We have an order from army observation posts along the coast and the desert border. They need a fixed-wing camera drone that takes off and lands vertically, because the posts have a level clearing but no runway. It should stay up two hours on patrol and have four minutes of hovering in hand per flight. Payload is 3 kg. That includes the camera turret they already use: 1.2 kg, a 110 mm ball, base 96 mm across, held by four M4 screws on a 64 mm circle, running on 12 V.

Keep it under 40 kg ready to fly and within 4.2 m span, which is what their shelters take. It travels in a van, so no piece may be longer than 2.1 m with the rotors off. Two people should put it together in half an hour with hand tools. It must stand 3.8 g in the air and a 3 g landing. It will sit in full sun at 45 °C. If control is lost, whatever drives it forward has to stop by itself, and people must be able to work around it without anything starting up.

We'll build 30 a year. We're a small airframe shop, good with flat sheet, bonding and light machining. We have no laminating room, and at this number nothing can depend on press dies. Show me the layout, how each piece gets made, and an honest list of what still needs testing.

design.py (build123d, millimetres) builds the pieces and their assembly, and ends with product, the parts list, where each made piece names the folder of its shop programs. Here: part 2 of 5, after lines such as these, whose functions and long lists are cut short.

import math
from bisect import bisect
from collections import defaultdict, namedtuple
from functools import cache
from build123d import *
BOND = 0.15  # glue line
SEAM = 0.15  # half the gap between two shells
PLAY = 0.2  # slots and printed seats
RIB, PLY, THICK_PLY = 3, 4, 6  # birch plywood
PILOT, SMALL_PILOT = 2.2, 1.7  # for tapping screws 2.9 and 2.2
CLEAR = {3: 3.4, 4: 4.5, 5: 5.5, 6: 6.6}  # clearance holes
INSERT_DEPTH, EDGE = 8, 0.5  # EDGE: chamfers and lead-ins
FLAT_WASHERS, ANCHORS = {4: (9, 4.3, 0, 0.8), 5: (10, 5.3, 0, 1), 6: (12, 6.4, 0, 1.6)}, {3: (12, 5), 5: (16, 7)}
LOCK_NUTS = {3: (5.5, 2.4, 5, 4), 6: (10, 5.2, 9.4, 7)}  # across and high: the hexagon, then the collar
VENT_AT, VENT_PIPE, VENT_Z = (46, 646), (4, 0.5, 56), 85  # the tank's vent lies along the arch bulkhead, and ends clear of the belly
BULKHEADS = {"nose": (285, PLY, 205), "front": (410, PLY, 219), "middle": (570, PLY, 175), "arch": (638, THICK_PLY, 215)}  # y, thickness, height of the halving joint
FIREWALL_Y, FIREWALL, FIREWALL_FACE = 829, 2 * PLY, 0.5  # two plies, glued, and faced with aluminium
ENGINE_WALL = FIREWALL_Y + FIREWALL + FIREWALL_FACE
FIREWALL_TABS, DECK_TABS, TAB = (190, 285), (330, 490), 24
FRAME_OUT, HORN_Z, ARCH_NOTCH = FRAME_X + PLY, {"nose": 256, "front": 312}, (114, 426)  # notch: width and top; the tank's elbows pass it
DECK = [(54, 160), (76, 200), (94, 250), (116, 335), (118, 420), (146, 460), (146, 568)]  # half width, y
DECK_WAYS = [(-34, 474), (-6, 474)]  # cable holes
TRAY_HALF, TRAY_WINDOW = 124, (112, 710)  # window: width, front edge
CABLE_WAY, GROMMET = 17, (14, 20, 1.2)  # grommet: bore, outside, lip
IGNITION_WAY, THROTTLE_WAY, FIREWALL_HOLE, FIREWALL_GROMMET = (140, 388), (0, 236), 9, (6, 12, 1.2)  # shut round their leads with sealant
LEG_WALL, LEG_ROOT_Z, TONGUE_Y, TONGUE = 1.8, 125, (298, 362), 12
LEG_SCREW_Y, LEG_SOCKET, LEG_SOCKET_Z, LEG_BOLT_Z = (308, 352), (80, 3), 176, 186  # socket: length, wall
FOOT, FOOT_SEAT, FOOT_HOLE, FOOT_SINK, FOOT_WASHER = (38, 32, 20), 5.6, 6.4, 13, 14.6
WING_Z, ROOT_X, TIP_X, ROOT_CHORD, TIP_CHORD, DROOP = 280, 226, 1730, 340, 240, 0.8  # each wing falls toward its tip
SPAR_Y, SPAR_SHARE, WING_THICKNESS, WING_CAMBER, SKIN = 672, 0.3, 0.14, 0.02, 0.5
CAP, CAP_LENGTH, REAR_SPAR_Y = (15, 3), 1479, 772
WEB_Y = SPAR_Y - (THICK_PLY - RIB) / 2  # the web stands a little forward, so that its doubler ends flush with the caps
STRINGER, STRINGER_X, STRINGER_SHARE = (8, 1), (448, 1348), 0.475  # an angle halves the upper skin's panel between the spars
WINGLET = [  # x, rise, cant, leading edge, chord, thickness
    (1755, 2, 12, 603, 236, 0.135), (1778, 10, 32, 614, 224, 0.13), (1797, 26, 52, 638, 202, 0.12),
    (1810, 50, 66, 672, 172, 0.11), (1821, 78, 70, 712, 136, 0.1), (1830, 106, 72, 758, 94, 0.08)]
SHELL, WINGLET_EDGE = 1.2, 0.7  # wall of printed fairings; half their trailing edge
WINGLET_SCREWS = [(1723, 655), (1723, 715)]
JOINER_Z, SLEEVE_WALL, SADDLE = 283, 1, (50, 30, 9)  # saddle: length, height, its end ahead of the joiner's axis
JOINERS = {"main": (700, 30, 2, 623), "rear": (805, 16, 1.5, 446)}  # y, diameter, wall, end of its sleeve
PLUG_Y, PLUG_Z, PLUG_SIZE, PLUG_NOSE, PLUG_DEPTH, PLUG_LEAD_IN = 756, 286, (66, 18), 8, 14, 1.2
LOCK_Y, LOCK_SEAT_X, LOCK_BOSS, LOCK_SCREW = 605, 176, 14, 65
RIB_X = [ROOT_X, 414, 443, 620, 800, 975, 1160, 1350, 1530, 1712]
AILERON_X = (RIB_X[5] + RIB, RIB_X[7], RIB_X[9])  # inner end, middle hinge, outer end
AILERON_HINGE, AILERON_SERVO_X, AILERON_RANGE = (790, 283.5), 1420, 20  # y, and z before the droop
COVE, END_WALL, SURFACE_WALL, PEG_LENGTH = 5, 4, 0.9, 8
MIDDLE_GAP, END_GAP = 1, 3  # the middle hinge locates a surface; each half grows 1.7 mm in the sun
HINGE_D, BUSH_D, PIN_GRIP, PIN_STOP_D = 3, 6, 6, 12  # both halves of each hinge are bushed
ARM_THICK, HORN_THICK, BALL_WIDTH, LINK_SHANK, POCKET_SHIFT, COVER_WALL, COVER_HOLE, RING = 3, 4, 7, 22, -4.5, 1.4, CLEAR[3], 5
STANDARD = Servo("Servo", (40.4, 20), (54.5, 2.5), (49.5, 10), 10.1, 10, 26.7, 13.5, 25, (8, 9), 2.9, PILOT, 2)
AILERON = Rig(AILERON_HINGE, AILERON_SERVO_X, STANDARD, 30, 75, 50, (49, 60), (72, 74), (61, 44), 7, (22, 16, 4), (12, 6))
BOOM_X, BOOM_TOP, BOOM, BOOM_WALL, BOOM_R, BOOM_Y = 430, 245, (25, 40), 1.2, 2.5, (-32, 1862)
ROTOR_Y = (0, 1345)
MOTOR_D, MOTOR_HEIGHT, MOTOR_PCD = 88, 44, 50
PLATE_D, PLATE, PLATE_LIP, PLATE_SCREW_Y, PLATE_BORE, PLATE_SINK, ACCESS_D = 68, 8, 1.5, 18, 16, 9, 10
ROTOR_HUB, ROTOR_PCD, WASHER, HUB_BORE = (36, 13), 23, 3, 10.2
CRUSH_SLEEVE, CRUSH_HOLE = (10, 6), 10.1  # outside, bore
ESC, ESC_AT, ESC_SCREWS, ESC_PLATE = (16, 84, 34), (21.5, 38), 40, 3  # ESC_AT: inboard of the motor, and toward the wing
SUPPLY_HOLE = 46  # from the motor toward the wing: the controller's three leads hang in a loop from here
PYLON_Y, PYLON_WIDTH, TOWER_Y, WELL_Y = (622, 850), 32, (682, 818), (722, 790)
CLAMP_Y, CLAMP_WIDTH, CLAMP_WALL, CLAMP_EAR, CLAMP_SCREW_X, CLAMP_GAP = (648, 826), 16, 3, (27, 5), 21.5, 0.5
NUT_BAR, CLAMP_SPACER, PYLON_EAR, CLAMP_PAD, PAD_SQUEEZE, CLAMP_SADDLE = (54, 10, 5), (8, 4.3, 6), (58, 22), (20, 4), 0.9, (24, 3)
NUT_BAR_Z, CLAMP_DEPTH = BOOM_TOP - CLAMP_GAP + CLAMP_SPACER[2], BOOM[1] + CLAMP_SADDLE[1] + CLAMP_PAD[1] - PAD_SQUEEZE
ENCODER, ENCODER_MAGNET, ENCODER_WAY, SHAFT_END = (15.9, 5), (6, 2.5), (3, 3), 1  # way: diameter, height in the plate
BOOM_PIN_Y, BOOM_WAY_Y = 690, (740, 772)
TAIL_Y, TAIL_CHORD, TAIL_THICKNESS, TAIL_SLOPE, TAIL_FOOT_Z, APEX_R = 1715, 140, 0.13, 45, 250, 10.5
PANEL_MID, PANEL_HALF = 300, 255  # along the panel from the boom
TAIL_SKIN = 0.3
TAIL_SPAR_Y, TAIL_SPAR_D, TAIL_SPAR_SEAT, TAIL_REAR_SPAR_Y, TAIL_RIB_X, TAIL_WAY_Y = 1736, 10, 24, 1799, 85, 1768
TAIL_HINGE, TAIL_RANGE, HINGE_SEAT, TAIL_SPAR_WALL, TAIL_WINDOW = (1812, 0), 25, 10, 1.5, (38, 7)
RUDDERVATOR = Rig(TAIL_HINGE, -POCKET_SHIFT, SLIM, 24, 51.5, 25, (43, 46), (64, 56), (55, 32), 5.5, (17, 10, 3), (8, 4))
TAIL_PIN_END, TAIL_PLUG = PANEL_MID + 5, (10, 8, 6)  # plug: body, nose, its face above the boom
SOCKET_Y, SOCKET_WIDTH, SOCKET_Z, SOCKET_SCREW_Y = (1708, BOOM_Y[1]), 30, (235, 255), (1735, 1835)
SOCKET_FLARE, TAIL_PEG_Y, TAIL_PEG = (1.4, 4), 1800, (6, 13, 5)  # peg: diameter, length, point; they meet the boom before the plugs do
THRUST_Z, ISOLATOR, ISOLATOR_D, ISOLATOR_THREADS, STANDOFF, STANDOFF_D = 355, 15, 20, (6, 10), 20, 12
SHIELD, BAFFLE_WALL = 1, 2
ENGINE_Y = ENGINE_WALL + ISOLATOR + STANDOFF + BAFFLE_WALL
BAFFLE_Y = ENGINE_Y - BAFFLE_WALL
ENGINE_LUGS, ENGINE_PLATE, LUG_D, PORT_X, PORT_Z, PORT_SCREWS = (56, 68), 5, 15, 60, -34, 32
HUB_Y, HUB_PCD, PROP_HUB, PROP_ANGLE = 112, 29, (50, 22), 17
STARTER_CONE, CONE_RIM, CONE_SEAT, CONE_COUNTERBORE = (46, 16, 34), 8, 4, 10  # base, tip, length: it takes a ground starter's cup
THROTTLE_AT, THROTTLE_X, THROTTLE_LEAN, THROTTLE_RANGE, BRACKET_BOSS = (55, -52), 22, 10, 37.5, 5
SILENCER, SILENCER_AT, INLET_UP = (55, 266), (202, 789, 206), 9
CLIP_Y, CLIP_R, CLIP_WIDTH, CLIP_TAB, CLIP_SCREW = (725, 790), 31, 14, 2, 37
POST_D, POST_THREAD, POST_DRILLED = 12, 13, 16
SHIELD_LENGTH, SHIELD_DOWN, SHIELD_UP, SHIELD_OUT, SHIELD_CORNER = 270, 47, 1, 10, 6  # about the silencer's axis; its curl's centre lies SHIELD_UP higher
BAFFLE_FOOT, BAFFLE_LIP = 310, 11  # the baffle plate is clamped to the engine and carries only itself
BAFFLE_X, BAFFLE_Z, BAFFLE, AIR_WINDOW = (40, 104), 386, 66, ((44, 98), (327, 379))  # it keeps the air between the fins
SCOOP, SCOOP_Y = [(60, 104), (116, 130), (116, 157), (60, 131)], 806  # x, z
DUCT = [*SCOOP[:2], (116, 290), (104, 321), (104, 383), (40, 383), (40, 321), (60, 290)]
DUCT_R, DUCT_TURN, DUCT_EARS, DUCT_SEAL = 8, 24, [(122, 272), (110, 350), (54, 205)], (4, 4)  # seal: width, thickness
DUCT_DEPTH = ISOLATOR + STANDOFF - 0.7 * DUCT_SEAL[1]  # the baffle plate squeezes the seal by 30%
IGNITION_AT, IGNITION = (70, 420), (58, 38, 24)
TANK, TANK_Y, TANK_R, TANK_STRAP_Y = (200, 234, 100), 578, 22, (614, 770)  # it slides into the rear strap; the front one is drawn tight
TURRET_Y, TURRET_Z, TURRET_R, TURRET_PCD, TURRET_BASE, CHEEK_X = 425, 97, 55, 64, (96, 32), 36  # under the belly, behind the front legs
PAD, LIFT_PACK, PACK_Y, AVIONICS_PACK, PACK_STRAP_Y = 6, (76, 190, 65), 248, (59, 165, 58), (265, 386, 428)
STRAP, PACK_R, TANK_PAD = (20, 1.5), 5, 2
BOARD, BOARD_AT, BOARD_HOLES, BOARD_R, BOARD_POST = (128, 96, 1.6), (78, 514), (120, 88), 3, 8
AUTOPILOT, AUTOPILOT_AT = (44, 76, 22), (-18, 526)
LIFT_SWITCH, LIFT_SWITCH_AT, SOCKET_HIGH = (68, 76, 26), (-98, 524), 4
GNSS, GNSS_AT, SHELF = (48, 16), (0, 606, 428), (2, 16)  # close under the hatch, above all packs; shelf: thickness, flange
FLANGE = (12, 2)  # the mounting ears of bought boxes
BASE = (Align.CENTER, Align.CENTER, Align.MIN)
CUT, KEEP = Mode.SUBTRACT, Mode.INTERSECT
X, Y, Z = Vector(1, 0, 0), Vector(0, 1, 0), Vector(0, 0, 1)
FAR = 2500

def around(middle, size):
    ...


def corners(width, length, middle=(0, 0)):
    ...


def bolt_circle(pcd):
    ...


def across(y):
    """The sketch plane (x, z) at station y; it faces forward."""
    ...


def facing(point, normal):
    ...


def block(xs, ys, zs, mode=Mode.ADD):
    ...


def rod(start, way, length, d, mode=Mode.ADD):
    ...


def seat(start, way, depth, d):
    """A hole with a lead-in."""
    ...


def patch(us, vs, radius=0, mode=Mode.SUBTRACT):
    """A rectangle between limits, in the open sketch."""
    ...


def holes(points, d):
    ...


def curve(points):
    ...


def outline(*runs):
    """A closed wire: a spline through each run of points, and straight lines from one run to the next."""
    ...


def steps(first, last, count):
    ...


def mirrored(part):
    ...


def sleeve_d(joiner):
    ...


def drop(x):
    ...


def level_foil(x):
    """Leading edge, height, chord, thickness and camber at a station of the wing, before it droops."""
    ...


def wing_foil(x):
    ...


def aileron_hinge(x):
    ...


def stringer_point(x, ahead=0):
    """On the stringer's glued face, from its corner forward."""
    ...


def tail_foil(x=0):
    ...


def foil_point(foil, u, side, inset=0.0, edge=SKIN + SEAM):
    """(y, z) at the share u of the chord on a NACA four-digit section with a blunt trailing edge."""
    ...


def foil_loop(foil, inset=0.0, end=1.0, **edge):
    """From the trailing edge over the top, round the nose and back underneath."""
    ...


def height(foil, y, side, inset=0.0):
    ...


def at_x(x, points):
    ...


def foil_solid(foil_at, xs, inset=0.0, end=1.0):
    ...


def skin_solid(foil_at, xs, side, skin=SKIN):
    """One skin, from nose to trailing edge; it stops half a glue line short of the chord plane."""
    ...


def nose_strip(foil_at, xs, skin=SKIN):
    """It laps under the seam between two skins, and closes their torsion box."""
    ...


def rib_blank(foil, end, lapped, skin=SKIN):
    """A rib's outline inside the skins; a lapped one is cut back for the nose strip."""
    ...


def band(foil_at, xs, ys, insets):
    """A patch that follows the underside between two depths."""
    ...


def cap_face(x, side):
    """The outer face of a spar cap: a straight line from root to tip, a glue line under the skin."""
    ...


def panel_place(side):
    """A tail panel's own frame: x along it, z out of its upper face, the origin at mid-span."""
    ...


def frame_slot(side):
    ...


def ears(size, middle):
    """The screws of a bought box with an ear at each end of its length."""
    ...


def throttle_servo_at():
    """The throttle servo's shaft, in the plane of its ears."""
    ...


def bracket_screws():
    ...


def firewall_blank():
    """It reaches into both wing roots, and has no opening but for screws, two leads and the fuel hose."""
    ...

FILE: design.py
def make_firewall_face():
    with BuildPart() as face:
        with BuildSketch(across(ENGINE_WALL)):
            add(firewall_blank())
        extrude(amount=FIREWALL_FACE)
    return face.part


def firewall_ways():
    return [(TANK_FITTINGS["feed"], BARB_Z), IGNITION_WAY, THROTTLE_WAY]


def ignition_screws():
    return [(x, IGNITION_AT[1]) for x in ears(IGNITION[0], IGNITION_AT[0])]


def duct_screws():
    return [(side * x, z) for side in (1, -1) for x, z in DUCT_EARS]


def firewall_pilots():
    return [*bracket_screws(), *ignition_screws(), *duct_screws()]


def strap_slots(half, stations):
    for y in stations:
        for side in (1, -1):
            patch((side * (half - 0.5), side * (half + STRAP[1] + 2)), around(y, STRAP[0] + 2), 1)


def turret_screws():
    return [(x, TURRET_Y + y) for x, y in bolt_circle(TURRET_PCD)]


def leg_screws():
    return [(side * (FRAME_OUT + BOND + TONGUE / 2), y) for side in (1, -1) for y in LEG_SCREW_Y]


def lift_switch_screws():
    return [(x, LIFT_SWITCH_AT[1]) for x in ears(LIFT_SWITCH[0], LIFT_SWITCH_AT[0])]


def make_deck():
    with BuildPart() as deck:
        with BuildSketch():
            Polygon(*DECK, *((-x, y) for x, y in DECK[::-1]), align=None)
            for side in (1, -1):
                for y in DECK_TABS:
                    patch(frame_slot(side), around(y, TAB + PLAY))
                patch((side * 12, side * 56), (300, 366), 10)
            holes([*turret_screws(), *leg_screws()], CLEAR[4])
            strap_slots(LIFT_PACK[0], PACK_STRAP_Y)
            holes([*corners(*BOARD_HOLES, BOARD_AT), *lift_switch_screws()], CLEAR[3])
            holes(DECK_WAYS, CABLE_WAY)
        extrude(amount=PLY)
    return deck.part


def make_tank_tray():
    front = BULKHEADS["middle"][0]
    with BuildPart() as tray:
        with BuildSketch():
            patch(around(0, 2 * TRAY_HALF), (front, FIREWALL_Y - PLAY), 6, Mode.ADD)
            patch(around(0, TRAY_WINDOW[0]), (TRAY_WINDOW[1], FAR), 16)  # a leak runs off here, behind the dam
            strap_slots(TANK[0] / 2, TANK_STRAP_Y)
        extrude(amount=PLY)
    return tray.part


def make_pack_pad():
    with BuildPart() as pad:
        with BuildSketch():
            patch(around(0, 2 * LIFT_PACK[0] - 2), (PACK_Y, PACK_Y + LIFT_PACK[1]), 8, Mode.ADD)
            holes(turret_screws()[::2], 12)
        extrude(amount=PAD)
    return pad.part


def make_tank_pad():
    with BuildPart() as pad:
        with BuildSketch():
            RectangleRounded(20, TANK[1] - 2 * TANK_R, 4)
        extrude(amount=TANK_PAD)
    return pad.part


def make_autopilot_pad():
    with BuildPart() as pad:
        with BuildSketch():
            RectangleRounded(*AUTOPILOT[:2], 4)
            RectangleRounded(AUTOPILOT[0] - 24, AUTOPILOT[1] - 24, 4, mode=CUT)
        extrude(amount=PAD)
    return pad.part


def make_receiver_shelf():
    (x, y, z), (thick, flange), arch_y, half = GNSS_AT, SHELF, BULKHEADS["arch"][0], GNSS[0] / 2 + 2
    with BuildPart() as shelf:
        with BuildSketch(Plane.XY.offset(z)):
            with Locations((x, y)):
                Circle(half)
            patch(around(x, 2 * half), (y, arch_y), mode=Mode.ADD)
        extrude(amount=-thick)
        block(around(x, 2 * half), (arch_y - thick, arch_y), (z, z + flange))
        for gusset in (x - half, x + half - thick):
            with BuildSketch(Plane.YZ.offset(gusset)):
                Polygon((arch_y - flange, z), (arch_y, z), (arch_y, z + flange), align=None)
            extrude(amount=thick)
    return shelf.part


def make_vent_pipe():
    return collar(VENT_PIPE[0], VENT_PIPE[0] - 2 * VENT_PIPE[1], 0, VENT_PIPE[2])


def baffle_web():
    with BuildSketch() as web:
        patch(around(0, 2 * BAFFLE_X[1]), (BAFFLE_FOOT, BAFFLE_Z), mode=Mode.ADD)
        with Locations((0, THRUST_Z)):
            RectangleRounded(ENGINE_LUGS[0] + 14, ENGINE_LUGS[1] + 14, 7)
        for side in (1, -1):
            patch([side * x for x in AIR_WINDOW[0]], AIR_WINDOW[1], 6)
            with Locations((side * (ENGINE_LUGS[0] / 2 + 7 + BAFFLE_X[0]) / 2, BAFFLE_Z)):  # bend relief
                Circle((BAFFLE_X[0] - ENGINE_LUGS[0] / 2 - 7) / 2, mode=CUT)
        holes(corners(*ENGINE_LUGS, (0, THRUST_Z)), CLEAR[5])
    return web.sketch


def baffle_flanges():
    return [(Vector(0, BAFFLE_Y, BAFFLE_FOOT), -Z, 2 * BAFFLE_X[1], BAFFLE_LIP),
            *((Vector(side * sum(BAFFLE_X) / 2, BAFFLE_Y, BAFFLE_Z), Z, BAFFLE_X[1] - BAFFLE_X[0], BAFFLE) for side in (1, -1))]


def flanged(web, flanges, wall):
    outer = 2 * wall
    with BuildPart() as plate:
        with BuildSketch(across(ENGINE_Y)):
            add(web)
        extrude(amount=wall)
        for middle, out, length, high in flanges:
            with BuildSketch(Plane(middle, out, out.cross(Y))):
                patch((-2 * high, outer), (0, 2 * high), outer, Mode.ADD)
                patch((-2 * high, wall), (wall, 2 * high), wall)
                patch((0, outer), (0, high), mode=KEEP)
            extrude(amount=length / 2, both=True)
    return plate.part


@cache
def make_port_heat_shield():
    """About the middle of its silencer: it curls over it, between the can and the pod."""
    with BuildPart() as shield:
        with BuildSketch(Plane.XZ):
            patch((-CLIP_R - SHIELD, FAR), (-FAR, SHIELD_UP + CLIP_R + SHIELD), CLIP_R + SHIELD, Mode.ADD)
            patch((-CLIP_R, FAR), (-FAR, SHIELD_UP + CLIP_R), CLIP_R)
            patch((-FAR, SHIELD_OUT), (-SHIELD_DOWN, FAR), mode=KEEP)
        extrude(amount=SHIELD_LENGTH / 2, both=True)
        fillet(shield.edges().filter_by(Axis.Z).group_by(Axis.X)[-1] + shield.edges().filter_by(Axis.X).group_by(Axis.Z)[0], SHIELD_CORNER)
        for y in CLIP_Y:
            rod((-CLIP_R, y - SILENCER_AT[1], -CLIP_SCREW), -X, SHIELD, CLEAR[4], CUT)
    return shield.part


def make_starboard_heat_shield():
    return mirrored(make_port_heat_shield())


def make_baffle_plate():
    """Under the engine's plate; the ducts seal on it, and its baffles cover the fins."""
    return flanged(baffle_web(), baffle_flanges(), BAFFLE_WALL)


def duct_body(wall=0.0):
    """The port duct; with a wall, the passage in it, which is open in front."""
    back, (inner, outer) = ENGINE_WALL + DUCT_DEPTH - wall, (Vector(x, 0, z) for x, z in SCOOP[:2])
    with BuildPart() as body:
        for points, length in ((DUCT, DUCT_DEPTH - 2 * wall), (SCOOP, back - SCOOP_Y + wall)):
            with BuildSketch(across(back)) as profile:
                Polygon(*points, align=None)
                fillet(profile.vertices(), DUCT_R)
                if wall:
                    offset(amount=-wall)
            extrude(amount=length)
        with BuildSketch(Plane(inner, Y, outer - inner)):
            patch((0, back), (wall - 0.5, FAR), DUCT_TURN - wall, Mode.ADD)
        extrude(amount=FAR, both=True, mode=KEEP)
    return body.part


@cache
def make_port_duct():
    with BuildPart() as duct:
        add(duct_body())
        for x, z in DUCT_EARS:
            rod((x, ENGINE_WALL, z), Y, FLANGE[1], 22)
        add(duct_body(SHELL), mode=CUT)
        with BuildSketch(across(ENGINE_WALL + DUCT_DEPTH)):
            patch(*AIR_WINDOW, 6, Mode.ADD)
        extrude(amount=SHELL + 1, mode=CUT)
        for x, z in DUCT_EARS:
            rod((x, ENGINE_WALL, z), Y, FLANGE[1], CLEAR[3], CUT)
    return duct.part


def make_starboard_duct():
    return mirrored(make_port_duct())


def make_duct_seal():
    size = [b - a for a, b in AIR_WINDOW]
    with BuildPart() as seal:
        with BuildSketch():
            RectangleRounded(*(length + 2 * DUCT_SEAL[0] for length in size), 6 + DUCT_SEAL[0])
            RectangleRounded(*size, 6, mode=CUT)
        extrude(amount=DUCT_SEAL[1])
    return seal.part


def make_power_board():
    with BuildPart() as board:
        with BuildSketch():
            RectangleRounded(*BOARD[:2], BOARD_R)
            holes(corners(*BOARD_HOLES), 3.2)
        extrude(amount=BOARD[2])
    return board.part


# ---------------------------------------------------------------- Wing
def tube(d, wall, length, lead_in=0.0):
    with BuildPart() as piece:
        with BuildSketch(Plane.YZ):
            Circle(d / 2)
            if wall:
                Circle(d / 2 - wall, mode=CUT)
        extrude(amount=length / 2, both=True)
        if lead_in:
            chamfer(piece.edges().filter_by(GeomType.CIRCLE).group_by(SortBy.RADIUS)[-1], lead_in)
    return piece.part


def joiner_length(name):
    return 2 * (JOINERS[name][3] - RIB - 0.5)


def wing_sleeve_length(name):
    return JOINERS[name][3] - ROOT_X


def make_main_joiner():
    return tube(*JOINERS["main"][1:3], joiner_length("main"), EDGE)


def make_rear_joiner():
    return tube(*JOINERS["rear"][1:3], joiner_length("rear"), EDGE)


def make_main_pod_sleeve():
    return tube(sleeve_d("main"), SLEEVE_WALL, 2 * (ROOT_X - 0.5))


def make_rear_pod_sleeve():
    return tube(sleeve_d("rear"), SLEEVE_WALL, 2 * (ROOT_X - 0.5))


def make_main_wing_sleeve():
    return tube(sleeve_d("main"), SLEEVE_WALL, wing_sleeve_length("main"))


def make_rear_wing_sleeve():
    return tube(sleeve_d("rear"), SLEEVE_WALL, wing_sleeve_length("rear"))


def make_main_sleeve_plug():
    return tube(JOINERS["main"][1], 0, RIB)


def make_rear_sleeve_plug():
    return tube(JOINERS["rear"][1], 0, RIB)


def make_sleeve_saddle():
    """Carries the main joiner's load from its sleeve into the spar's web."""
    y = JOINERS["main"][0]
    with BuildPart() as saddle:
        with BuildSketch(Plane.YZ):
            patch((SPAR_Y + RIB / 2 + 0.1, y - SADDLE[2]), around(JOINER_Z, SADDLE[1]), 0.8, Mode.ADD)
            holes([(y, JOINER_Z)], sleeve_d("main") + 2 * BOND)
        extrude(amount=SADDLE[0] / 2, both=True)
    return saddle.part


def make_pin_stop():
    return tube(PIN_STOP_D, 0, RIB)


def servo_mid(servo):
    """From its shaft to the middle of its case."""
    return servo.case[0] / 2 - servo.axis


def pocket_middle(rig):
    return rig.x + POCKET_SHIFT, rig.hinge[0] - rig.run + servo_mid(rig.servo)


def pocket(rig):
    """The servo's window in a lower skin."""
    with BuildSketch() as window:
        with Locations(pocket_middle(rig)):
            RectangleRounded(*rig.pocket, 3.5)
    return window.sketch


def cover_screws(rig):
    return corners(*rig.screws, pocket_middle(rig))


def pylon_window():
    with BuildSketch() as window:
        patch(around(BOOM_X, RIB_X[2] - RIB_X[1] - RIB + 1), (TOWER_Y[0] - 0.5, TOWER_Y[1] + 0.5), 3.5, Mode.ADD)
    return window.sketch


def aileron_gap():
    with BuildSketch() as gap:
        patch((AILERON_X[0], AILERON_X[2]), (AILERON_HINGE[0] - COVE, SPAR_Y + ROOT_CHORD), 3, Mode.ADD)
    return gap.sketch


@cache
def wing_skin(side):
    with BuildPart() as skin:
        add(skin_solid(wing_foil, steps(ROOT_X, TIP_X, 8), side))
        extrude(aileron_gap(), amount=FAR, dir=Z, mode=CUT)
        if side < 0:
            for opening in (pocket(AILERON), pylon_window()):
                extrude(opening, amount=FAR, dir=Z, mode=CUT)
            for x, y in (*cover_screws(AILERON), *WINGLET_SCREWS):
                rod((x, y, 0), Z, WING_Z, COVER_HOLE, CUT)
    return skin.part


def make_port_upper_skin():
    return wing_skin(1)


def make_port_lower_skin():
    return wing_skin(-1)


def make_starboard_upper_skin():
    return mirrored(wing_skin(1))


def make_starboard_lower_skin():
    return mirrored(wing_skin(-1))


def web_joint(x):
    """The web is slotted for a rib to a third of its depth."""
    top, bottom = (cap_face(x, side) - side * CAP[1] for side in (1, -1))
    return top - (top - bottom) / 3


def rib_window(foil, ys, shallowest):
    """A lightening hole that leaves 4 mm under each skin at the station shallowest."""
    over, under = (height(foil, shallowest, side, SKIN + 4) for side in (1, -1))
    patch(ys, (under, over), 4)


def rib_thickness(number):
    return RIB if number else THICK_PLY


def rib_foil(x, thickness):
    """The section that fits a rib's both faces: the outer one's, halfway down the droop between them."""
    nose, level, *shape = wing_foil(x + thickness)
    return nose, level + drop(ROOT_X + thickness / 2), *shape


def wing_rib(number):
    x, thickness = RIB_X[number], rib_thickness(number)
    foil, last = rib_foil(x, thickness), number == len(RIB_X) - 1
    sleeves = [name for name in JOINERS if x < JOINERS[name][3]]
    pivot, stringer = aileron_hinge(x + RIB / 2), stringer_point(x)
    with BuildPart() as rib:
        with BuildSketch(Plane.YZ):
            add(rib_blank(foil, 0.95, number > 2 and not last))
            if AILERON_X[0] < x < AILERON_X[2]:
                patch((REAR_SPAR_Y + RIB * (x == AILERON_X[1]), FAR), (0, FAR))
            if x == AILERON_X[1]:
                patch((REAR_SPAR_Y, pivot[0]), around(pivot[1], 2 * AILERON.lug), mode=Mode.ADD)
                with Locations(pivot):
                    Circle(AILERON.lug)
            if x in (AILERON_X[0] - RIB, *AILERON_X[1:]):
                holes([pivot], BUSH_D + 0.1)
            if number and not last:
                for side in (1, -1):
                    patch(around(SPAR_Y, CAP[0] + PLAY), (cap_face(x + thickness * (side > 0), side) - side * (CAP[1] + 0.02), side * FAR))
                patch(around(WEB_Y, THICK_PLY + PLAY), (0, web_joint(x)))
            if number in (1, 2):  # the boom's ribs stop behind the web, which stays whole between the saddles
                patch((0, SPAR_Y + (RIB + PLAY) / 2), (0, FAR))
            if number > 2 and not last and (x < AILERON_X[0] or x == AILERON_X[1]):
                patch((REAR_SPAR_Y - PLAY / 2, REAR_SPAR_Y + RIB + PLAY / 2), (0, pivot[1] - 2))
            for name in sleeves:
                holes([(JOINERS[name][0], JOINER_Z)], sleeve_d(name) + PLAY)
            if number:
                rib_window(foil, (foil[0] + 22, SPAR_Y - 18), foil[0] + 22)
                way = (WELL_Y[0] if sleeves else SPAR_Y + 12, WELL_Y[1] if number < 3 else REAR_SPAR_Y - 10)
                if STRINGER_X[0] < x < STRINGER_X[1]:
                    patch((stringer.Y - STRINGER[0] - 0.5, stringer.Y + 0.5), (stringer.Z - STRINGER[0] - 0.3, FAR))
                    if not sleeves:
                        rib_window(foil, (way[0], stringer.Y - STRINGER[0] - 6), stringer.Y)
                    way = stringer.Y + 6, way[1]
                rib_window(foil, way, way[1])
            else:
                patch(around(PLUG_Y, PLUG_SIZE[0] + PLAY), around(PLUG_Z, PLUG_SIZE[1] + PLAY), 2)
                holes([(LOCK_Y, JOINER_Z)], CLEAR[5])
        extrude(amount=thickness)
    return rib.part


def make_root_rib():
    return wing_rib(0)


def make_inner_boom_rib():
    return wing_rib(1)


def make_outer_boom_rib():
    return wing_rib(2)


def make_boom_nose_rib():
    foil = rib_foil(BOOM_X - RIB / 2, RIB)
    with BuildPart() as rib:
        with BuildSketch(Plane.YZ):
            add(rib_blank(foil, 0.95, True))
            patch((SPAR_Y - (CAP[0] + PLAY) / 2, FAR), (0, FAR))
            rib_window(foil, (foil[0] + 22, SPAR_Y - 18), foil[0] + 22)
        extrude(amount=RIB / 2, both=True)
    return rib.part


def make_joiner_rib():
    return wing_rib(3)


def make_middle_rib():
    return wing_rib(4)


def make_aileron_rib():
    return wing_rib(5)


def make_inner_nose_rib():
    return wing_rib(6)


def make_hinge_rib():
    return wing_rib(7)


def make_outer_nose_rib():
    return wing_rib(8)


def make_tip_rib():
    return wing_rib(9)


SPAR_X = (ROOT_X + THICK_PLY + 0.1, RIB_X[-1] - 0.1)


def make_spar_cap():
    with BuildPart() as cap:
        Box(CAP_LENGTH, *CAP)
    return cap.part


def make_stringer():
    wide, wall = STRINGER
    with BuildPart() as stringer:
        with BuildSketch(Plane.YZ):
            Polygon((0, 0), (wide, 0), (wide, wall), (wall, wall), (wall, wide), (0, wide), align=None)
        extrude(amount=(STRINGER_X[1] - STRINGER_X[0]) / 2, both=True)
    return stringer.part


def web_blank(last):
    edge = lambda x, side: (x, cap_face(x, side) - side * (CAP[1] + 0.05))
    Polygon(edge(SPAR_X[0], -1), edge(last, -1), edge(last, 1), edge(SPAR_X[0], 1), align=None)


def make_spar_web():
    with BuildPart() as web:
        with BuildSketch(Plane.XZ):
            web_blank(SPAR_X[1])
            for x in RIB_X[3:-1]:
                patch((x - PLAY / 2, x + RIB + PLAY / 2), (web_joint(x), FAR))
        extrude(amount=THICK_PLY / 2, both=True)
    return web.part


def make_web_doubler():
    """Along the joiner, where the root's bending passes through the web as shear."""
    with BuildPart() as doubler:
        with BuildSketch(Plane.XZ):
            web_blank(RIB_X[3] - PLAY / 2)
        extrude(amount=RIB / 2, both=True)
    return doubler.part


NOSE_SWEEP = math.atan(SPAR_SHARE * (ROOT_CHORD - TIP_CHORD) / (TIP_X - ROOT_X))
STRIP_RUN = (2 * BOND, SPAR_X[1] - SPAR_X[0])


def strip_foil(run):
    """The wing's section about its leading edge, a run along that edge from the root rib."""
    return 0, 0, *wing_foil(SPAR_X[0] + run * math.cos(NOSE_SWEEP))[2:]


@cache
def make_port_nose_strip():
    with BuildPart() as strip:
        add(nose_strip(strip_foil, steps(*STRIP_RUN, 4)))
    return strip.part


def make_starboard_nose_strip():
    return mirrored(make_port_nose_strip())


def make_rear_spar():
    ends = RIB_X[2] + RIB + 0.1, SPAR_X[1]
    edge = lambda x, side: (x, height(wing_foil(x), REAR_SPAR_Y + RIB, side, SKIN + BOND))
    with BuildPart() as spar:
        with BuildSketch(Plane.XZ):
            add(Face(outline([edge(x, -1) for x in steps(*ends, 6)], [edge(x, 1) for x in steps(*ends, 6)[::-1]])))
            for x in (*RIB_X[3:6], AILERON_X[1]):
                patch((x - PLAY / 2, x + RIB + PLAY / 2), (aileron_hinge(x + RIB / 2)[1] - 2, FAR))
        extrude(amount=RIB / 2, both=True)
    return spar.part


@cache
def make_port_winglet():
    def section(row, wall):
        x, rise, cant, nose, chord, thickness = row
        z = wing_foil(TIP_X)[1] + rise
        up = Vector(-math.sin(math.radians(cant)), 0, math.cos(math.radians(cant)))
        foil, edge = (nose, 0, chord, thickness, WING_CAMBER), WINGLET_EDGE
        points = foil_loop(foil, edge=edge)
        if wall:  # the room inside stops short of the sharp nose and trailing edge
            over, under = ([foil_point(foil, u, side, wall, edge) for u in steps(0.03, 0.88, 12)] for side in (1, -1))
            return outline(*([Vector(x, y, z) + up * h for y, h in run] for run in (over, under[::-1])))
        return outline([Vector(x, y, z) + up * h for y, h in points])

    nose, _, chord, *_ = wing_foil(TIP_X)
    root = lambda x: (x, 0, 0, nose, chord, WING_THICKNESS)
    plug, tip = (RIB_X[-1] + RIB + 1, TIP_X + 1), math.radians(WINGLET[-1][2])
    with BuildPart() as winglet:
        add(Solid.make_loft([section(row, 0) for row in (root(TIP_X + 2 * SEAM), *WINGLET)]))
        add(Solid.make_loft([section(row, SHELL) for row in (root(TIP_X + RIB), *WINGLET)]), mode=CUT)
        extrude(Face(section(WINGLET[-1], 0)), amount=SHELL, dir=(math.cos(tip), 0, math.sin(tip)))
        # The plug has the tip's section and narrows inward, so that it slides in between the skins
        add(Solid.make_loft([outline(at_x(x, foil_loop(wing_foil(TIP_X), SKIN + gap, 0.94))) for x, gap in zip(plug, (2 * BOND, BOND))], ruled=True))
        add(foil_solid(lambda x: wing_foil(TIP_X), (plug[0] - 1, TIP_X + RIB + 1), SKIN + BOND + SHELL + 0.3, 0.84), mode=CUT)
        inside = lambda y: [height(wing_foil(TIP_X), y, side, SKIN + BOND + SHELL / 2) for side in (-1, 1)]
        stop = plug[0] + PIN_GRIP - 0.5  # keeps the aileron's pin in
        block((stop, stop + 2), around(AILERON_HINGE[0], 7), inside(AILERON_HINGE[0]))
        for x, y in WINGLET_SCREWS:
            rod((x, y, inside(y)[0]), Z, 10, 7)
            rod((x, y, inside(y)[0] - 2), Z, 12, PILOT, CUT)
    return winglet.part


def make_starboard_winglet():
    return mirrored(make_port_winglet())

def make_pylon():
    width = RIB_X[2] - RIB_X[1] - RIB - PLAY
    crown = lambda y: height(wing_foil(BOOM_X + width / 2), y, 1, SKIN + 0.5)
    with BuildPart() as tower:
        with BuildSketch(Plane.XY.offset(BOOM_TOP + 1)):
            patch(around(0, width), TOWER_Y, 3.5, Mode.ADD)
        extrude(amount=70)
        with BuildSketch(Plane.YZ):
            stations = steps(TOWER_Y[0] - 1, TOWER_Y[1] + 1, 6)
            add(Face(outline([(y, crown(y)) for y in stations], [(stations[-1], FAR)], [(stations[0], FAR)])))
            for name, (y, *_) in JOINERS.items():
                with Locations((y, JOINER_Z)):
                    Circle(sleeve_d(name) / 2 + BOND)
            patch(WELL_Y, (WING_Z - 8, crown(WELL_Y[1]) - 2), 6, Mode.ADD)
        extrude(amount=width, both=True, mode=CUT)
    with BuildPart() as pylon:
        with BuildSketch(Plane.XY.offset(BOOM_TOP)):
            patch(around(0, PYLON_WIDTH), PYLON_Y, PYLON_WIDTH / 2 - 1, Mode.ADD)
            for y in CLAMP_Y:
                patch(around(0, PYLON_EAR[0]), around(y, PYLON_EAR[1]), 5, Mode.ADD)
        extrude(amount=WING_Z - BOOM_TOP)
        ear, half = PYLON_EAR[0] / 2, PYLON_WIDTH / 2
        for first, last in ((-ear, -half), (-half, half), (half, ear)):  # it beds on the lower skin of either wing
            with BuildSketch(Plane.YZ.offset(first)):
                add(Face(outline(foil_loop(wing_foil(BOOM_X + max(-first, last)), -0.02))))
            extrude(amount=last - first, mode=CUT)
        add(tower.part)
        with BuildSketch(Plane.XY.offset(BOOM_TOP)):  # room for the boom's plug
            patch(around(0, PLUG_SIZE[1] + 2), around(PLUG_Y, PLUG_SIZE[0] + 2), 3, Mode.ADD)
        extrude(amount=PLUG_DEPTH, mode=CUT)
        with BuildSketch(Plane.XY.offset(BOOM_TOP)):  # the seat of its socket
            patch(around(0, PLUG_SIZE[1] + 2 * BOND), around(PLUG_Y, PLUG_SIZE[0] + 2 * BOND), 2, Mode.ADD)
        extrude(amount=WING_Z - BOOM_TOP, mode=CUT)
        with BuildSketch(Plane.XY.offset(BOOM_TOP)):  # lightening pockets; the boom has a full seat at each clamp
            for ys in ((CLAMP_Y[0] + CLAMP_WIDTH, BOOM_PIN_Y - 8), (BOOM_PIN_Y + 8, WELL_Y[0] - 4)):
                patch(around(0, width - 7), ys, 6, Mode.ADD)
        extrude(amount=12, mode=CUT)
        for y in CLAMP_Y:
            block(around(0, PYLON_EAR[0]), around(y, NUT_BAR[1] + 2 * BOND), (NUT_BAR_Z, NUT_BAR_Z + NUT_BAR[2] + 2 * BOND), CUT)
            for x in (CLAMP_SCREW_X, -CLAMP_SCREW_X):
                seat((x, y, BOOM_TOP), Z, CLAMP_SPACER[2], CLAMP_SPACER[0] + PLAY)
                rod((x, y, NUT_BAR_Z), Z, NUT_BAR[2] + 2, 5, CUT)
        seat((0, BOOM_PIN_Y, BOOM_TOP), Z, INSERT_DEPTH, 4.1)
    return pylon.part


# ---------------------------------------------------------------- Control surfaces and servo mounts
def surface_solid(foil_at, hinge, xs, wall=0.0):
    """A control surface's body: a round nose about the hinge, and the aerofoil's tail."""
    y0, z0 = hinge
    sections = []
    for x in xs:
        foil = foil_at(x)
        r = min(height(foil, y0, 1) - z0, z0 - height(foil, y0, -1)) - wall
        end = foil[0] + foil[2] - 8 * wall
        top, bottom = ([(x, y0, z0 + side * r), *((x, y, height(foil, y, side, wall)) for y in ((y0 + end) / 2, end))] for side in (1, -1))
        nose = Edge.make_three_point_arc(bottom[0], (x, y0 - r, z0), top[0])
        sections.append(Wire([nose, curve(top), Edge.make_line(top[-1], bottom[-1]), curve(bottom[::-1])]))
    return Solid.make_loft(sections, ruled=True)


def surface_half(foil_at, rig, xs, driven=False):
    """Half of an aileron or ruddervator. The driven half has the horn, and a peg that reaches past the middle hinge into the other."""
    (y0, z0), (peg_y, wide, thick), (vent_y, vent) = rig.hinge, rig.peg, rig.vent
    peg, horn_x = (around(y0 + peg_y, wide), around(z0 - 0.5 * bool(z0), thick)), rig.x + rig.servo.seat + ARM_THICK
    with BuildPart() as half:
        if driven:
            bridge, tip = xs[0] - RIB - 2 * MIDDLE_GAP + 0.1, z0 - rig.horn
            add(surface_solid(foil_at, rig.hinge, (bridge, xs[1])))
            block((bridge, xs[0]), (0, y0 + rig.lug + 4), (-FAR, FAR), CUT)
            block((bridge - PEG_LENGTH, bridge), *peg)
            with BuildSketch(Plane.YZ.offset(horn_x - HORN_THICK)):
                Polygon((y0 - 4, tip), (y0 + 3.5, tip - 2), (y0 + 24, z0), (y0 + 3, z0), (y0 + 3, z0 - 12), align=None)
                with Locations((y0, tip)):
                    Circle(4.5)
            extrude(amount=HORN_THICK)
            rod((horn_x, y0, tip), -X, HORN_THICK, 3.2, CUT)
        else:
            add(surface_solid(foil_at, rig.hinge, xs))
            block((xs[1] - END_WALL - 1, xs[1]), *[(a - BOND, b + BOND) for a, b in peg], CUT)
        web = around(horn_x - HORN_THICK / 2, HORN_THICK + 1) if driven else around(sum(xs) / 2, 1)
        for room in ((xs[0] + END_WALL, web[0]), (web[1], xs[1] - END_WALL)):
            add(surface_solid(foil_at, rig.hinge, room, SURFACE_WALL), mode=CUT)
        for x, way in zip(xs, (X, -X)):
            seat((x, y0, z0), way, (xs[1] - xs[0]) / 2 + 1, BUSH_D + 0.1)
        rod((xs[0] + END_WALL + 1, y0 + vent_y, z0), X, xs[1] - xs[0], vent, CUT)  # lets the powder out
    return half.part


def surface_spans(first, middle, last):
    return (first + END_GAP, middle - MIDDLE_GAP), (middle + RIB + MIDDLE_GAP, last - END_GAP)


AILERON_SPANS = surface_spans(*AILERON_X)
TAIL_SPANS = surface_spans(RIB - PANEL_HALF, -RIB / 2, PANEL_HALF - RIB)


@cache
def make_port_inner_aileron():
    return surface_half(level_foil, AILERON, AILERON_SPANS[0])


@cache
def make_port_outer_aileron():
    return surface_half(level_foil, AILERON, AILERON_SPANS[1], driven=True)


def make_starboard_inner_aileron():
    return mirrored(make_port_inner_aileron())


def make_starboard_outer_aileron():
    return mirrored(make_port_outer_aileron())


def make_plain_ruddervator():
    return surface_half(tail_foil, RUDDERVATOR, TAIL_SPANS[0])


def make_driven_ruddervator():
    return surface_half(tail_foil, RUDDERVATOR, TAIL_SPANS[1], driven=True)


AILERON_PIN = AILERON_X[0] - RIB + PLAY, AILERON_X[2] + RIB + PIN_GRIP  # it draws out when the winglet is off
TAIL_PIN = -PANEL_HALF - HINGE_SEAT, TAIL_PIN_END  # it draws out when the tail is off the booms


def make_aileron_pin():
    return tube(HINGE_D, 0, AILERON_PIN[1] - AILERON_PIN[0])


def make_ruddervator_pin():
    return tube(HINGE_D, 0, TAIL_PIN[1] - TAIL_PIN[0])


def cover_seat(foil_at, x, y):
    return round(height(foil_at(x), y, -1, -COVER_WALL) - 0.5, 1)


def servo_screws(servo):
    """A servo's ear holes, in its own frame."""
    return sorted(set(corners(*servo.holes, (-servo_mid(servo), 0))))


def servo_cover(foil_at, rig):
    """The lid of a servo pocket; the servo is screwed to its two posts."""
    (x, y), servo, (wide, long) = pocket_middle(rig), rig.servo, rig.cover
    shaft_y, z = rig.hinge[0] - rig.run, rig.hinge[1]
    with BuildPart() as cover:
        add(band(foil_at, around(x, wide + 2), around(y, long + 2), (-0.03, -COVER_WALL)))
        with BuildSketch(Plane.XY.offset(z)):
            patch(around(x, wide), around(y, long), 7, Mode.ADD)
        extrude(amount=-rig.horn, mode=KEEP)
        for end in around(y, servo.case[0] + 0.6 + servo.post[0]):
            block((rig.x - servo.post[1], rig.x), around(end, servo.post[0]), (height(foil_at(x), end, -1, -0.7), z + servo.case[1] / 2))
        for along, up in servo_screws(servo):
            rod((rig.x, shaft_y - along, z + up), -X, servo.post[1], servo.pilot, CUT)
        block(around(rig.x + servo.seat + ARM_THICK / 2, ARM_THICK + 2), around(shaft_y, servo.arm + servo.seat), (z - rig.horn, z), CUT)
        for sx, sy in cover_screws(rig):
            rod((sx, sy, cover_seat(foil_at, sx, sy)), Z, 1.2, 6)
            rod((sx, sy, z), -Z, rig.horn, 2.5, CUT)
    return cover.part


def servo_ring(foil_at, rig, skin=SKIN):
    """The doubler inside the skin that the cover's screws bite into."""
    x, y = pocket_middle(rig)
    with BuildPart() as ring:
        add(band(foil_at, around(x, rig.cover[0]), around(y, rig.cover[1] - 4), (skin + 0.1, skin + RING)))
        with BuildSketch(Plane.XY.offset(rig.hinge[1])):
            patch(around(x, rig.pocket[0] + 0.5), around(y, rig.pocket[1] + 0.5), 3.5, Mode.ADD)
            with Locations(*cover_screws(rig)):
                Circle(SMALL_PILOT / 2)
        extrude(amount=-rig.horn, mode=CUT)
    return ring.part


@cache
def make_port_servo_cover():
    return servo_cover(level_foil, AILERON)


@cache
def make_port_servo_ring():
    return servo_ring(level_foil, AILERON)


def make_starboard_servo_cover():
    return mirrored(make_port_servo_cover())


def make_starboard_servo_ring():
    return mirrored(make_port_servo_ring())


def make_tail_servo_cover():
    return servo_cover(tail_foil, RUDDERVATOR)


def make_tail_servo_ring():
    return servo_ring(tail_foil, RUDDERVATOR, TAIL_SKIN)


def make_throttle_bracket():
    at, wall = throttle_servo_at(), ENGINE_WALL
    with BuildPart() as bracket:
        with BuildSketch(across(wall)):
            patch((at.X - STANDARD.post[1] - 3, at.X + 2), around(at.Z - servo_mid(STANDARD), STANDARD.ears[0] + 6), 2, Mode.ADD)
            patch((at.X - STANDARD.down - 11, at.X), around(at.Z - servo_mid(STANDARD), 32), 5, Mode.ADD)
        extrude(amount=-3)
        for x, z in bracket_screws():
            rod((x, wall, z), Y, BRACKET_BOSS, 8)
            rod((x, wall, z), Y, BRACKET_BOSS, CLEAR[3], CUT)
        for end in around(at.Z - servo_mid(STANDARD), STANDARD.case[0] + 0.6 + STANDARD.post[0]):
            block((at.X - STANDARD.post[1], at.X), (wall, at.Y + STANDARD.case[1] / 2), around(end, STANDARD.post[0]))
        for along, out in servo_screws(STANDARD):
            rod(at + Vector(0, out, along), -X, STANDARD.post[1], PILOT, CUT)
    return bracket.part


# ---------------------------------------------------------------- Tail
def tail_skin(side):
    with BuildPart() as skin:
        add(skin_solid(tail_foil, (-PANEL_HALF, PANEL_HALF), side, TAIL_SKIN))
        block((-FAR, FAR), (TAIL_HINGE[0] - COVE, FAR), (-FAR, FAR), CUT)
        if side < 0:
            extrude(pocket(RUDDERVATOR), amount=RUDDERVATOR.horn, dir=-Z, mode=CUT)
            for x, y in cover_screws(RUDDERVATOR):
                rod((x, y, 0), -Z, RUDDERVATOR.horn, COVER_HOLE, CUT)
    return skin.part


def make_tail_upper_skin():
    return tail_skin(1)


def make_tail_lower_skin():
    return tail_skin(-1)


TAIL_STRIP_X = around(0, 2 * (PANEL_HALF - RIB) - PLAY)


def make_tail_nose_strip():
    with BuildPart() as strip:
        add(nose_strip(tail_foil, TAIL_STRIP_X, TAIL_SKIN))
    return strip.part


def tail_rib(end):
    with BuildPart() as rib:
        with BuildSketch(Plane.YZ):
            add(rib_blank(tail_foil(), 0.93, not end, TAIL_SKIN))
            if end:
                holes([TAIL_HINGE], BUSH_D + 0.1)
            else:
                patch((TAIL_REAR_SPAR_Y, FAR), (-FAR, FAR))
            holes([(TAIL_SPAR_Y, 0)], TAIL_SPAR_D + PLAY)
            patch(around(TAIL_WAY_Y, TAIL_WINDOW[0]), around(0, TAIL_WINDOW[1]), 3)
        extrude(amount=RIB / 2, both=True)
    return rib.part


def make_tail_end_rib():
    return tail_rib(True)


def make_tail_rib():
    return tail_rib(False)


def make_tail_rear_spar():
    with BuildPart() as spar:
        with BuildSketch(Plane.XZ):
            Rectangle(2 * (PANEL_HALF - RIB) - PLAY, 2 * height(tail_foil(), TAIL_REAR_SPAR_Y + RIB, 1, TAIL_SKIN + BOND))
            Rectangle(RIB + PLAY, 6 + PLAY, mode=CUT)
        extrude(amount=RIB / 2, both=True)
    return spar.part


def make_hinge_lug():
    with BuildPart() as lug:
        with BuildSketch(Plane.YZ):
            patch((TAIL_REAR_SPAR_Y + RIB, TAIL_HINGE[0]), around(0, 2 * RUDDERVATOR.lug), mode=Mode.ADD)
            patch((TAIL_REAR_SPAR_Y - 2, TAIL_HINGE[0]), (-3, 3), mode=Mode.ADD)
            with Locations(TAIL_HINGE):
                Circle(RUDDERVATOR.lug)
            holes([TAIL_HINGE], BUSH_D + 0.1)
        extrude(amount=RIB / 2, both=True)
    return lug.part


def make_tail_spar():
    return tube(TAIL_SPAR_D, TAIL_SPAR_WALL, 2 * (PANEL_HALF + TAIL_SPAR_SEAT))


def tail_stub(length):
    """The hollow end of a tail fitting, in the panel's frame: it takes the spar and the hinge pin."""
    start = PANEL_HALF + 2 * SEAM
    with BuildPart() as stub:
        add(foil_solid(tail_foil, (start, start + length)))
        add(foil_solid(tail_foil, (start + 2, start + length + 1), SHELL, 0.95), mode=CUT)
        rod((start, TAIL_SPAR_Y, 0), X, TAIL_SPAR_SEAT + 3, TAIL_SPAR_D + 4.5)
        block((start, start + TAIL_SPAR_SEAT + 3), around(TAIL_SPAR_Y, 2), around(0, 2 * height(tail_foil(), TAIL_SPAR_Y, 1, 0.6)))
        rod((start, *TAIL_HINGE), X, HINGE_SEAT + 3, 8)
        seat((start, TAIL_SPAR_Y, 0), X, TAIL_SPAR_SEAT + 0.5, TAIL_SPAR_D + PLAY)
        seat((start, *TAIL_HINGE), X, HINGE_SEAT + 0.5, HINGE_D + PLAY)
        with BuildSketch(Plane.YZ.offset(start)):
            patch(around(TAIL_WAY_Y, TAIL_WINDOW[0]), around(0, TAIL_WINDOW[1]), 3, Mode.ADD)
        extrude(amount=2.5, mode=CUT)
    return stub.part


@cache
def make_port_tail_socket():
    with BuildPart() as socket:
        add(tail_stub(PANEL_MID - PANEL_HALF + 12).moved(panel_place(1)))
        block((0, FAR), (0, FAR), (0, SOCKET_Z[1] - 3), CUT)
        block((BOOM_X + SOCKET_WIDTH / 2 - 0.5, FAR), (0, FAR), (0, FAR), CUT)
        with BuildSketch(across(SOCKET_Y[0])):
            left, right = around(BOOM_X, SOCKET_WIDTH)
            Polygon((left, SOCKET_Z[0]), (right, SOCKET_Z[0]), (right, SOCKET_Z[1] + 1), (right - 4, SOCKET_Z[1]), (left - 12, SOCKET_Z[1]),
                    (left - 10, SOCKET_Z[1] - 4), (left, BOOM_TOP + 1), align=None)
            patch(around(BOOM_X, BOOM[0] + PLAY), (0, BOOM_TOP))
            (a, b), (flare, high) = around(BOOM_X, BOOM[0] + PLAY), SOCKET_FLARE
            Polygon((a - flare, SOCKET_Z[0]), (b + flare, SOCKET_Z[0]), (b, SOCKET_Z[0] + high), (a, SOCKET_Z[0] + high), align=None, mode=CUT)
        extrude(amount=SOCKET_Y[0] - SOCKET_Y[1])
        with BuildSketch(Plane.XY.offset(BOOM_TOP)):  # lightening pockets
            edges = SOCKET_Y[0] - 2, SOCKET_SCREW_Y[0], TAIL_PEG_Y, SOCKET_SCREW_Y[1], SOCKET_Y[1] + 2
            for a, b in zip(edges, edges[1:]):
                patch(around(BOOM_X, GROMMET[1] + 0.6), (a + 7, b - 7), 4, Mode.ADD)
        extrude(amount=SOCKET_Z[1] - BOOM_TOP - 2, mode=CUT)
        rod((BOOM_X, TAIL_WAY_Y, BOOM_TOP), Z, SOCKET_Z[1] - BOOM_TOP + 0.5, TAIL_PLUG[0] + 2 * BOND, CUT)
        panel = Station(panel_place(1))
        for start, length, d in ((PANEL_HALF, HINGE_SEAT + 5, HINGE_D + PLAY), (PANEL_HALF + HINGE_SEAT + 5, 60, HINGE_D + 1)):  # the pin's way
            rod(panel.point((start, *TAIL_HINGE)), panel.way(X), length, d, CUT)
        for y in SOCKET_SCREW_Y:
            seat((BOOM_X, y, BOOM_TOP), Z, INSERT_DEPTH + 0.5, 5)
        d, length, point = TAIL_PEG
        rod((BOOM_X, TAIL_PEG_Y, BOOM_TOP), -Z, length - point, d - PLAY)
        with Locations(facing((BOOM_X, TAIL_PEG_Y, BOOM_TOP - length + point), -Z)):
            Cone((d - PLAY) / 2, 0.6, point, align=BASE)
    return socket.part


def make_starboard_tail_socket():
    return mirrored(make_port_tail_socket())


def make_tail_apex():
    slope = math.radians(TAIL_SLOPE)
    tangent = BOOM_X / math.cos(slope) - PANEL_MID - APEX_R * math.tan(slope)  # where the bend begins, along the panel
    with BuildPart() as apex:
        add(tail_stub(tangent - PANEL_HALF - 2 * SEAM))
        with BuildSketch(Plane.YZ.offset(tangent)):
            add(Face(outline(foil_loop(tail_foil()))))
            add(Face(outline(foil_loop(tail_foil(), SHELL, 0.95))), mode=CUT)
        revolve(axis=Axis((tangent, 0, -APEX_R), Y), revolution_arc=TAIL_SLOPE)
    with BuildPart() as both:
        add(apex.part.moved(panel_place(-1)))
        mirror(about=Plane.YZ)
    return both.part


# ---------------------------------------------------------------- Booms
SUPPLY_HOLE_Y = (ROTOR_Y[0] + SUPPLY_HOLE, ROTOR_Y[1] - SUPPLY_HOLE)
CRUSH_LENGTH = BOOM[1] - BOOM_WALL


def boom_holes():
    """y, the wall (1 top, -1 bottom) and the diameter."""
    motor = [m + y for m in ROTOR_Y for y in (-PLATE_SCREW_Y, PLATE_SCREW_Y)]
    return [*((y, 1, CLEAR[5]) for y in motor), *((y, -1, CRUSH_HOLE) for y in motor),
            *((y, 1, CLEAR[4]) for y in SOCKET_SCREW_Y), *((y, -1, ACCESS_D) for y in SOCKET_SCREW_Y),
            *((y, -1, CABLE_WAY) for y in SUPPLY_HOLE_Y), *((y, 1, CABLE_WAY) for y in (*BOOM_WAY_Y, TAIL_WAY_Y)),
            (BOOM_PIN_Y, 1, 4.2), (TAIL_PEG_Y, 1, TAIL_PEG[0])]


def make_boom():
    with BuildPart() as boom:
        with BuildSketch(across(BOOM_Y[0])):
            RectangleRounded(*BOOM, BOOM_R)
            RectangleRounded(BOOM[0] - 2 * BOOM_WALL, BOOM[1] - 2 * BOOM_WALL, BOOM_R - BOOM_WALL, mode=CUT)
        extrude(amount=BOOM_Y[0] - BOOM_Y[1])
        for y, wall, d in boom_holes():
            rod((0, y, 0), Z * wall, BOOM[1], d, CUT)
    return boom.part


def make_motor_plate():
    with BuildPart() as plate:
        with Locations((0, 0, -PLATE_LIP)):
            Cylinder(PLATE_D / 2, PLATE + PLATE_LIP, align=BASE)
        block(around(0, BOOM[0] + PLAY), (-PLATE_D, PLATE_D), (-PLATE_LIP, 0), CUT)  # sits astride the boom
        for y in (-PLATE_SCREW_Y, PLATE_SCREW_Y):
            rod((0, y, 0), Z, PLATE, 5, CUT)
        rod((0, 0, 0), Z, PLATE, PLATE_BORE, CUT)
        rod((-PLATE_D / 2, 0, ENCODER_WAY[1]), X, PLATE_D, ENCODER_WAY[0], CUT)
        with Locations(*(facing((x, y, -PLATE_LIP), -Z) for x, y in bolt_circle(MOTOR_PCD))):
            CounterSinkHole(CLEAR[4] / 2, PLATE_SINK / 2, PLATE + PLATE_LIP, 90)
    return plate.part


def make_crush_sleeve():
    """From the boom's lower wall to its upper: a motor's rolling moment passes into both as shear."""
    with BuildPart() as sleeve:
        add(collar(*CRUSH_SLEEVE, 0, CRUSH_LENGTH))
        chamfer(sleeve.edges().filter_by(GeomType.CIRCLE).group_by(SortBy.RADIUS)[-1].sort_by(Axis.Z)[-1], EDGE)
    return sleeve.part


def controller_screws():
    return [(ESC_AT[0], y) for y in around(ESC_AT[1], ESC_SCREWS)]


def make_controller_plate():
    """Under the boom, on the motor's screws; x runs inboard and y toward the wing."""
    half, end = BOOM[0] / 2, PLATE_SCREW_Y + 8
    inboard, first, last = ESC_AT[0] + ESC[0] / 2, ESC_AT[1] - ESC[1] / 2, ESC_AT[1] + ESC_SCREWS / 2 + 6
    with BuildPart() as plate:
        with BuildSketch() as blank:
            Polygon((-half, -end), (half, -end), (inboard, first), (inboard, last), (half + 1, last), (half + 1, end), (-half, end), align=None)
            fillet(blank.vertices(), 4)
            holes([(0, y) for y in around(0, 2 * PLATE_SCREW_Y)], CLEAR[5])
            holes(controller_screws(), CLEAR[3])
        extrude(amount=ESC_PLATE / 2, both=True)
    return plate.part


def make_boom_clamp():
    inner, ear = BOOM[0] + PLAY, (-CLAMP_GAP - CLAMP_EAR[1], -CLAMP_GAP)
    with BuildPart() as clamp:
        with BuildSketch(Plane.XZ) as profile:
            patch(around(0, inner + 2 * CLAMP_WALL), (-CLAMP_DEPTH - CLAMP_WALL, BOOM[1]), BOOM_R + CLAMP_WALL, Mode.ADD)
            patch(around(0, 2 * CLAMP_EAR[0]), ear, 1, Mode.ADD)
            patch((-FAR, FAR), (ear[1], FAR))
            fillet([v for v in profile.vertices() if abs(v.Y - ear[0]) < 0.01 and abs(v.X) < CLAMP_SCREW_X], 2.1)
            patch(around(0, inner), (-CLAMP_DEPTH, BOOM[1]), BOOM_R - 0.3)
        extrude(amount=CLAMP_WIDTH / 2, both=True)
        for x in (CLAMP_SCREW_X, -CLAMP_SCREW_X):
            rod((x, 0, 0), -Z, BOOM[1] / 2, CLEAR[4], CUT)
    return clamp.part


def make_clamp_pad():
    with BuildPart() as pad:
        with BuildSketch():
            RectangleRounded(CLAMP_PAD[0], CLAMP_WIDTH, 1)
        extrude(amount=CLAMP_PAD[1])
    return pad.part


def make_clamp_saddle():
    with BuildPart() as saddle:
        with BuildSketch():
            RectangleRounded(CLAMP_SADDLE[0], CLAMP_WIDTH, 1)
        extrude(amount=-CLAMP_SADDLE[1])
    return saddle.part


def make_nut_bar():
    with BuildPart() as bar:
        Box(*NUT_BAR)
        with GridLocations(2 * CLAMP_SCREW_X, 0, 2, 1):
            Hole(2)
    return bar.part


def make_rotor_washer():
    with BuildPart() as washer:
        Cylinder(ROTOR_HUB[0] / 2 - 1, WASHER, align=BASE)
        chamfer(washer.edges().group_by(Axis.Z)[-1], EDGE)
        rod((0, 0, 0), Z, WASHER, HUB_BORE, CUT)
        for x, y in bolt_circle(ROTOR_PCD):
            rod((x, y, 0), Z, WASHER, CLEAR[4], CUT)
    return washer.part


def make_propeller_washer():
    base, tip, length = STARTER_CONE
    with BuildPart() as cone:
        with BuildSketch(Plane.XZ):
            Polygon((HUB_BORE / 2, 0), (base / 2, 0), (base / 2, CONE_RIM), (tip / 2, length), (HUB_BORE / 2, length), align=None)
        revolve(axis=Axis.Z)
        for x, y in bolt_circle(HUB_PCD):
            rod((x, y, 0), Z, length, CLEAR[5], CUT)
            rod((x, y, CONE_SEAT), Z, length, CONE_COUNTERBORE, CUT)
    return cone.part


def make_engine_standoff():
    with BuildPart() as standoff:
        Cylinder(STANDOFF_D / 2, STANDOFF, align=BASE)
        chamfer(standoff.edges().filter_by(GeomType.CIRCLE), EDGE)
        rod((0, 0, 0), Z, STANDOFF, 5, CUT)
    return standoff.part


SILENCER_POST = SILENCER_AT[0] - CLIP_R - SHIELD - FRAME_OUT


def make_silencer_post():
    with BuildPart() as post:
        Cylinder(POST_D / 2, SILENCER_POST, align=BASE)
        chamfer(post.edges().filter_by(GeomType.CIRCLE), EDGE)
        for z, way in ((0, Z), (SILENCER_POST, -Z)):
            rod((0, 0, z), way, POST_THREAD, 4, CUT)
            rod((0, 0, z), way, POST_DRILLED, 3.3, CUT)
    return post.part


# ---------------------------------------------------------------- Standard parts
HEADS = {"ISO4762": {3: (5.5, 3), 4: (7, 4), 5: (8.5, 5), 6: (10, 6)}, "ISO7380": {3: (5.7, 1.65), 4: (7.6, 2.2)},
         "ISO10642": {4: (8.96, 2.48)}, "TAPPING": {2.2: (4.2, 1.8), 2.9: (5.5, 2.4)}}


def make_screw(name):
    kind, size = name.split()
    d, length = (float(v) for v in size.lstrip("M").split("x"))
    head, high = HEADS[kind][d]
    tip = [(0, -length), (0.1 * d, -length), (d / 2, 0.8 * d - length)] if kind == "TAPPING" else [(0, -length), (0.38 * d, -length), (d / 2, 0.12 * d - length)]
    top = {"ISO4762": [(d / 2, 0), (head / 2, 0), (head / 2, 0.9 * high), (0.45 * head, high), (0, high)],
           "ISO7380": [(d / 2, 0), (head / 2, 0), (head / 2, 0.15 * high), (0.42 * head, 0.6 * high), (0.24 * head, high), (0, high)],
           "TAPPING": [(d / 2, 0), (head / 2, 0), (head / 2, 0.55 * high), (0.33 * head, high), (0, high)],
           "ISO10642": [(d / 2, -high), (head / 2, 0), (0, 0)]}[kind]
    with BuildPart() as screw:
        with BuildSketch(Plane.XZ):
            Polygon(*tip, *top, align=None)
        revolve(axis=Axis.Z)
        with BuildSketch(Plane.XY.offset(top[-1][1])):
            RegularPolygon(d * (0.4 if kind == "ISO4762" else 0.31), 6, major_radius=False)
        extrude(amount=-0.55 * high, mode=CUT)
    return screw.part


def collar(d, bore, z0, z1):
    with BuildPart() as ring:
        rod((0, 0, z0), Z, z1 - z0, d)
        if bore:
            rod((0, 0, z0), Z, z1 - z0, bore, CUT)
    return ring.part


def hexagon(flats, high, bore):
    with BuildPart() as body:
        with BuildSketch():
            RegularPolygon(flats / 2, 6, major_radius=False)
            Circle(bore / 2, mode=CUT)
        extrude(amount=high)
    return body.part


def make_lock_nut(d):
    flats, high, crown, top = LOCK_NUTS[d]
    with BuildPart() as nut:
        add(hexagon(flats, high, d))
        add(collar(crown, d, high, top))
    return nut.part


def make_foot():
    with BuildPart() as foot:
        with Locations((0, 0, -FOOT[2])):
            Cone(FOOT[1] / 2, FOOT[0] / 2, FOOT[2], align=BASE)
        fillet(foot.edges().group_by(Axis.Z)[0], 1.9)
        rod((0, 0, 0), -Z, FOOT[2], FOOT_HOLE, CUT)
        rod((0, 0, -FOOT_SEAT), -Z, FOOT[2], FOOT_SINK, CUT)
        add(make_foot_washer(), mode=CUT)  # moulded in
    return foot.part


def make_foot_washer():
    return collar(FOOT_WASHER, FOOT_HOLE, -FOOT_SEAT, 1 - FOOT_SEAT)


def make_anchor_nut(d):
    with BuildPart() as nut:
        add(collar(ANCHORS[d][0], d, 0, 1))
        add(collar(d + 3.5, d, 1, ANCHORS[d][1]))
    return nut.part


def make_thumb_screw():
    with BuildPart() as screw:
        rod((0, 0, 0), -Z, LOCK_SCREW, 5)
        rod((0, 0, 0), Z, 4, 10)
        rod((0, 0, 4), Z, 8, 20)
        with PolarLocations(10.3, 18):
            Cylinder(0.8, 12, align=BASE, mode=CUT)
        with BuildSketch(Plane.XY.offset(12)):
            RegularPolygon(2, 6, major_radius=False)
        extrude(amount=-5, mode=CUT)
    return screw.part


def make_grommet(wall, size=GROMMET, hole=CABLE_WAY):
    bore, d, lip = size
    with BuildPart() as grommet:
        add(collar(d, bore, -wall - lip, lip))
        add(collar(d + 1, hole, -wall, 0), mode=CUT)
    return grommet.part


def make_boom_plug():
    """A ribbed plug for 40 x 25 tube."""
    inside = [size - 2 * BOOM_WALL for size in BOOM]
    with BuildPart() as plug:
        with BuildSketch():
            RectangleRounded(*BOOM, BOOM_R)
        extrude(amount=2)
        chamfer(plug.edges().group_by(Axis.Z)[-1], 0.8)
        with BuildSketch():
            RectangleRounded(inside[0] - 2, inside[1] - 2, 1.5)
        extrude(amount=-7)
        for z in (-3, -5.5):
            with BuildSketch(Plane.XY.offset(z)):
                RectangleRounded(inside[0] + 0.4, inside[1] + 0.4, 1.5)
            extrude(amount=0.8)
        with BuildSketch():
            RectangleRounded(inside[0] - 5, inside[1] - 5, 1)
        extrude(amount=-7, mode=CUT)
    return plug.part


def make_isolator():
    with BuildPart() as isolator:
        Cylinder(ISOLATOR_D / 2, ISOLATOR, align=BASE)
        rod((0, 0, ISOLATOR), Z, ISOLATOR_THREADS[1], 5)
        rod((0, 0, 0), Z, ISOLATOR_THREADS[0], 5, CUT)
    return isolator.part
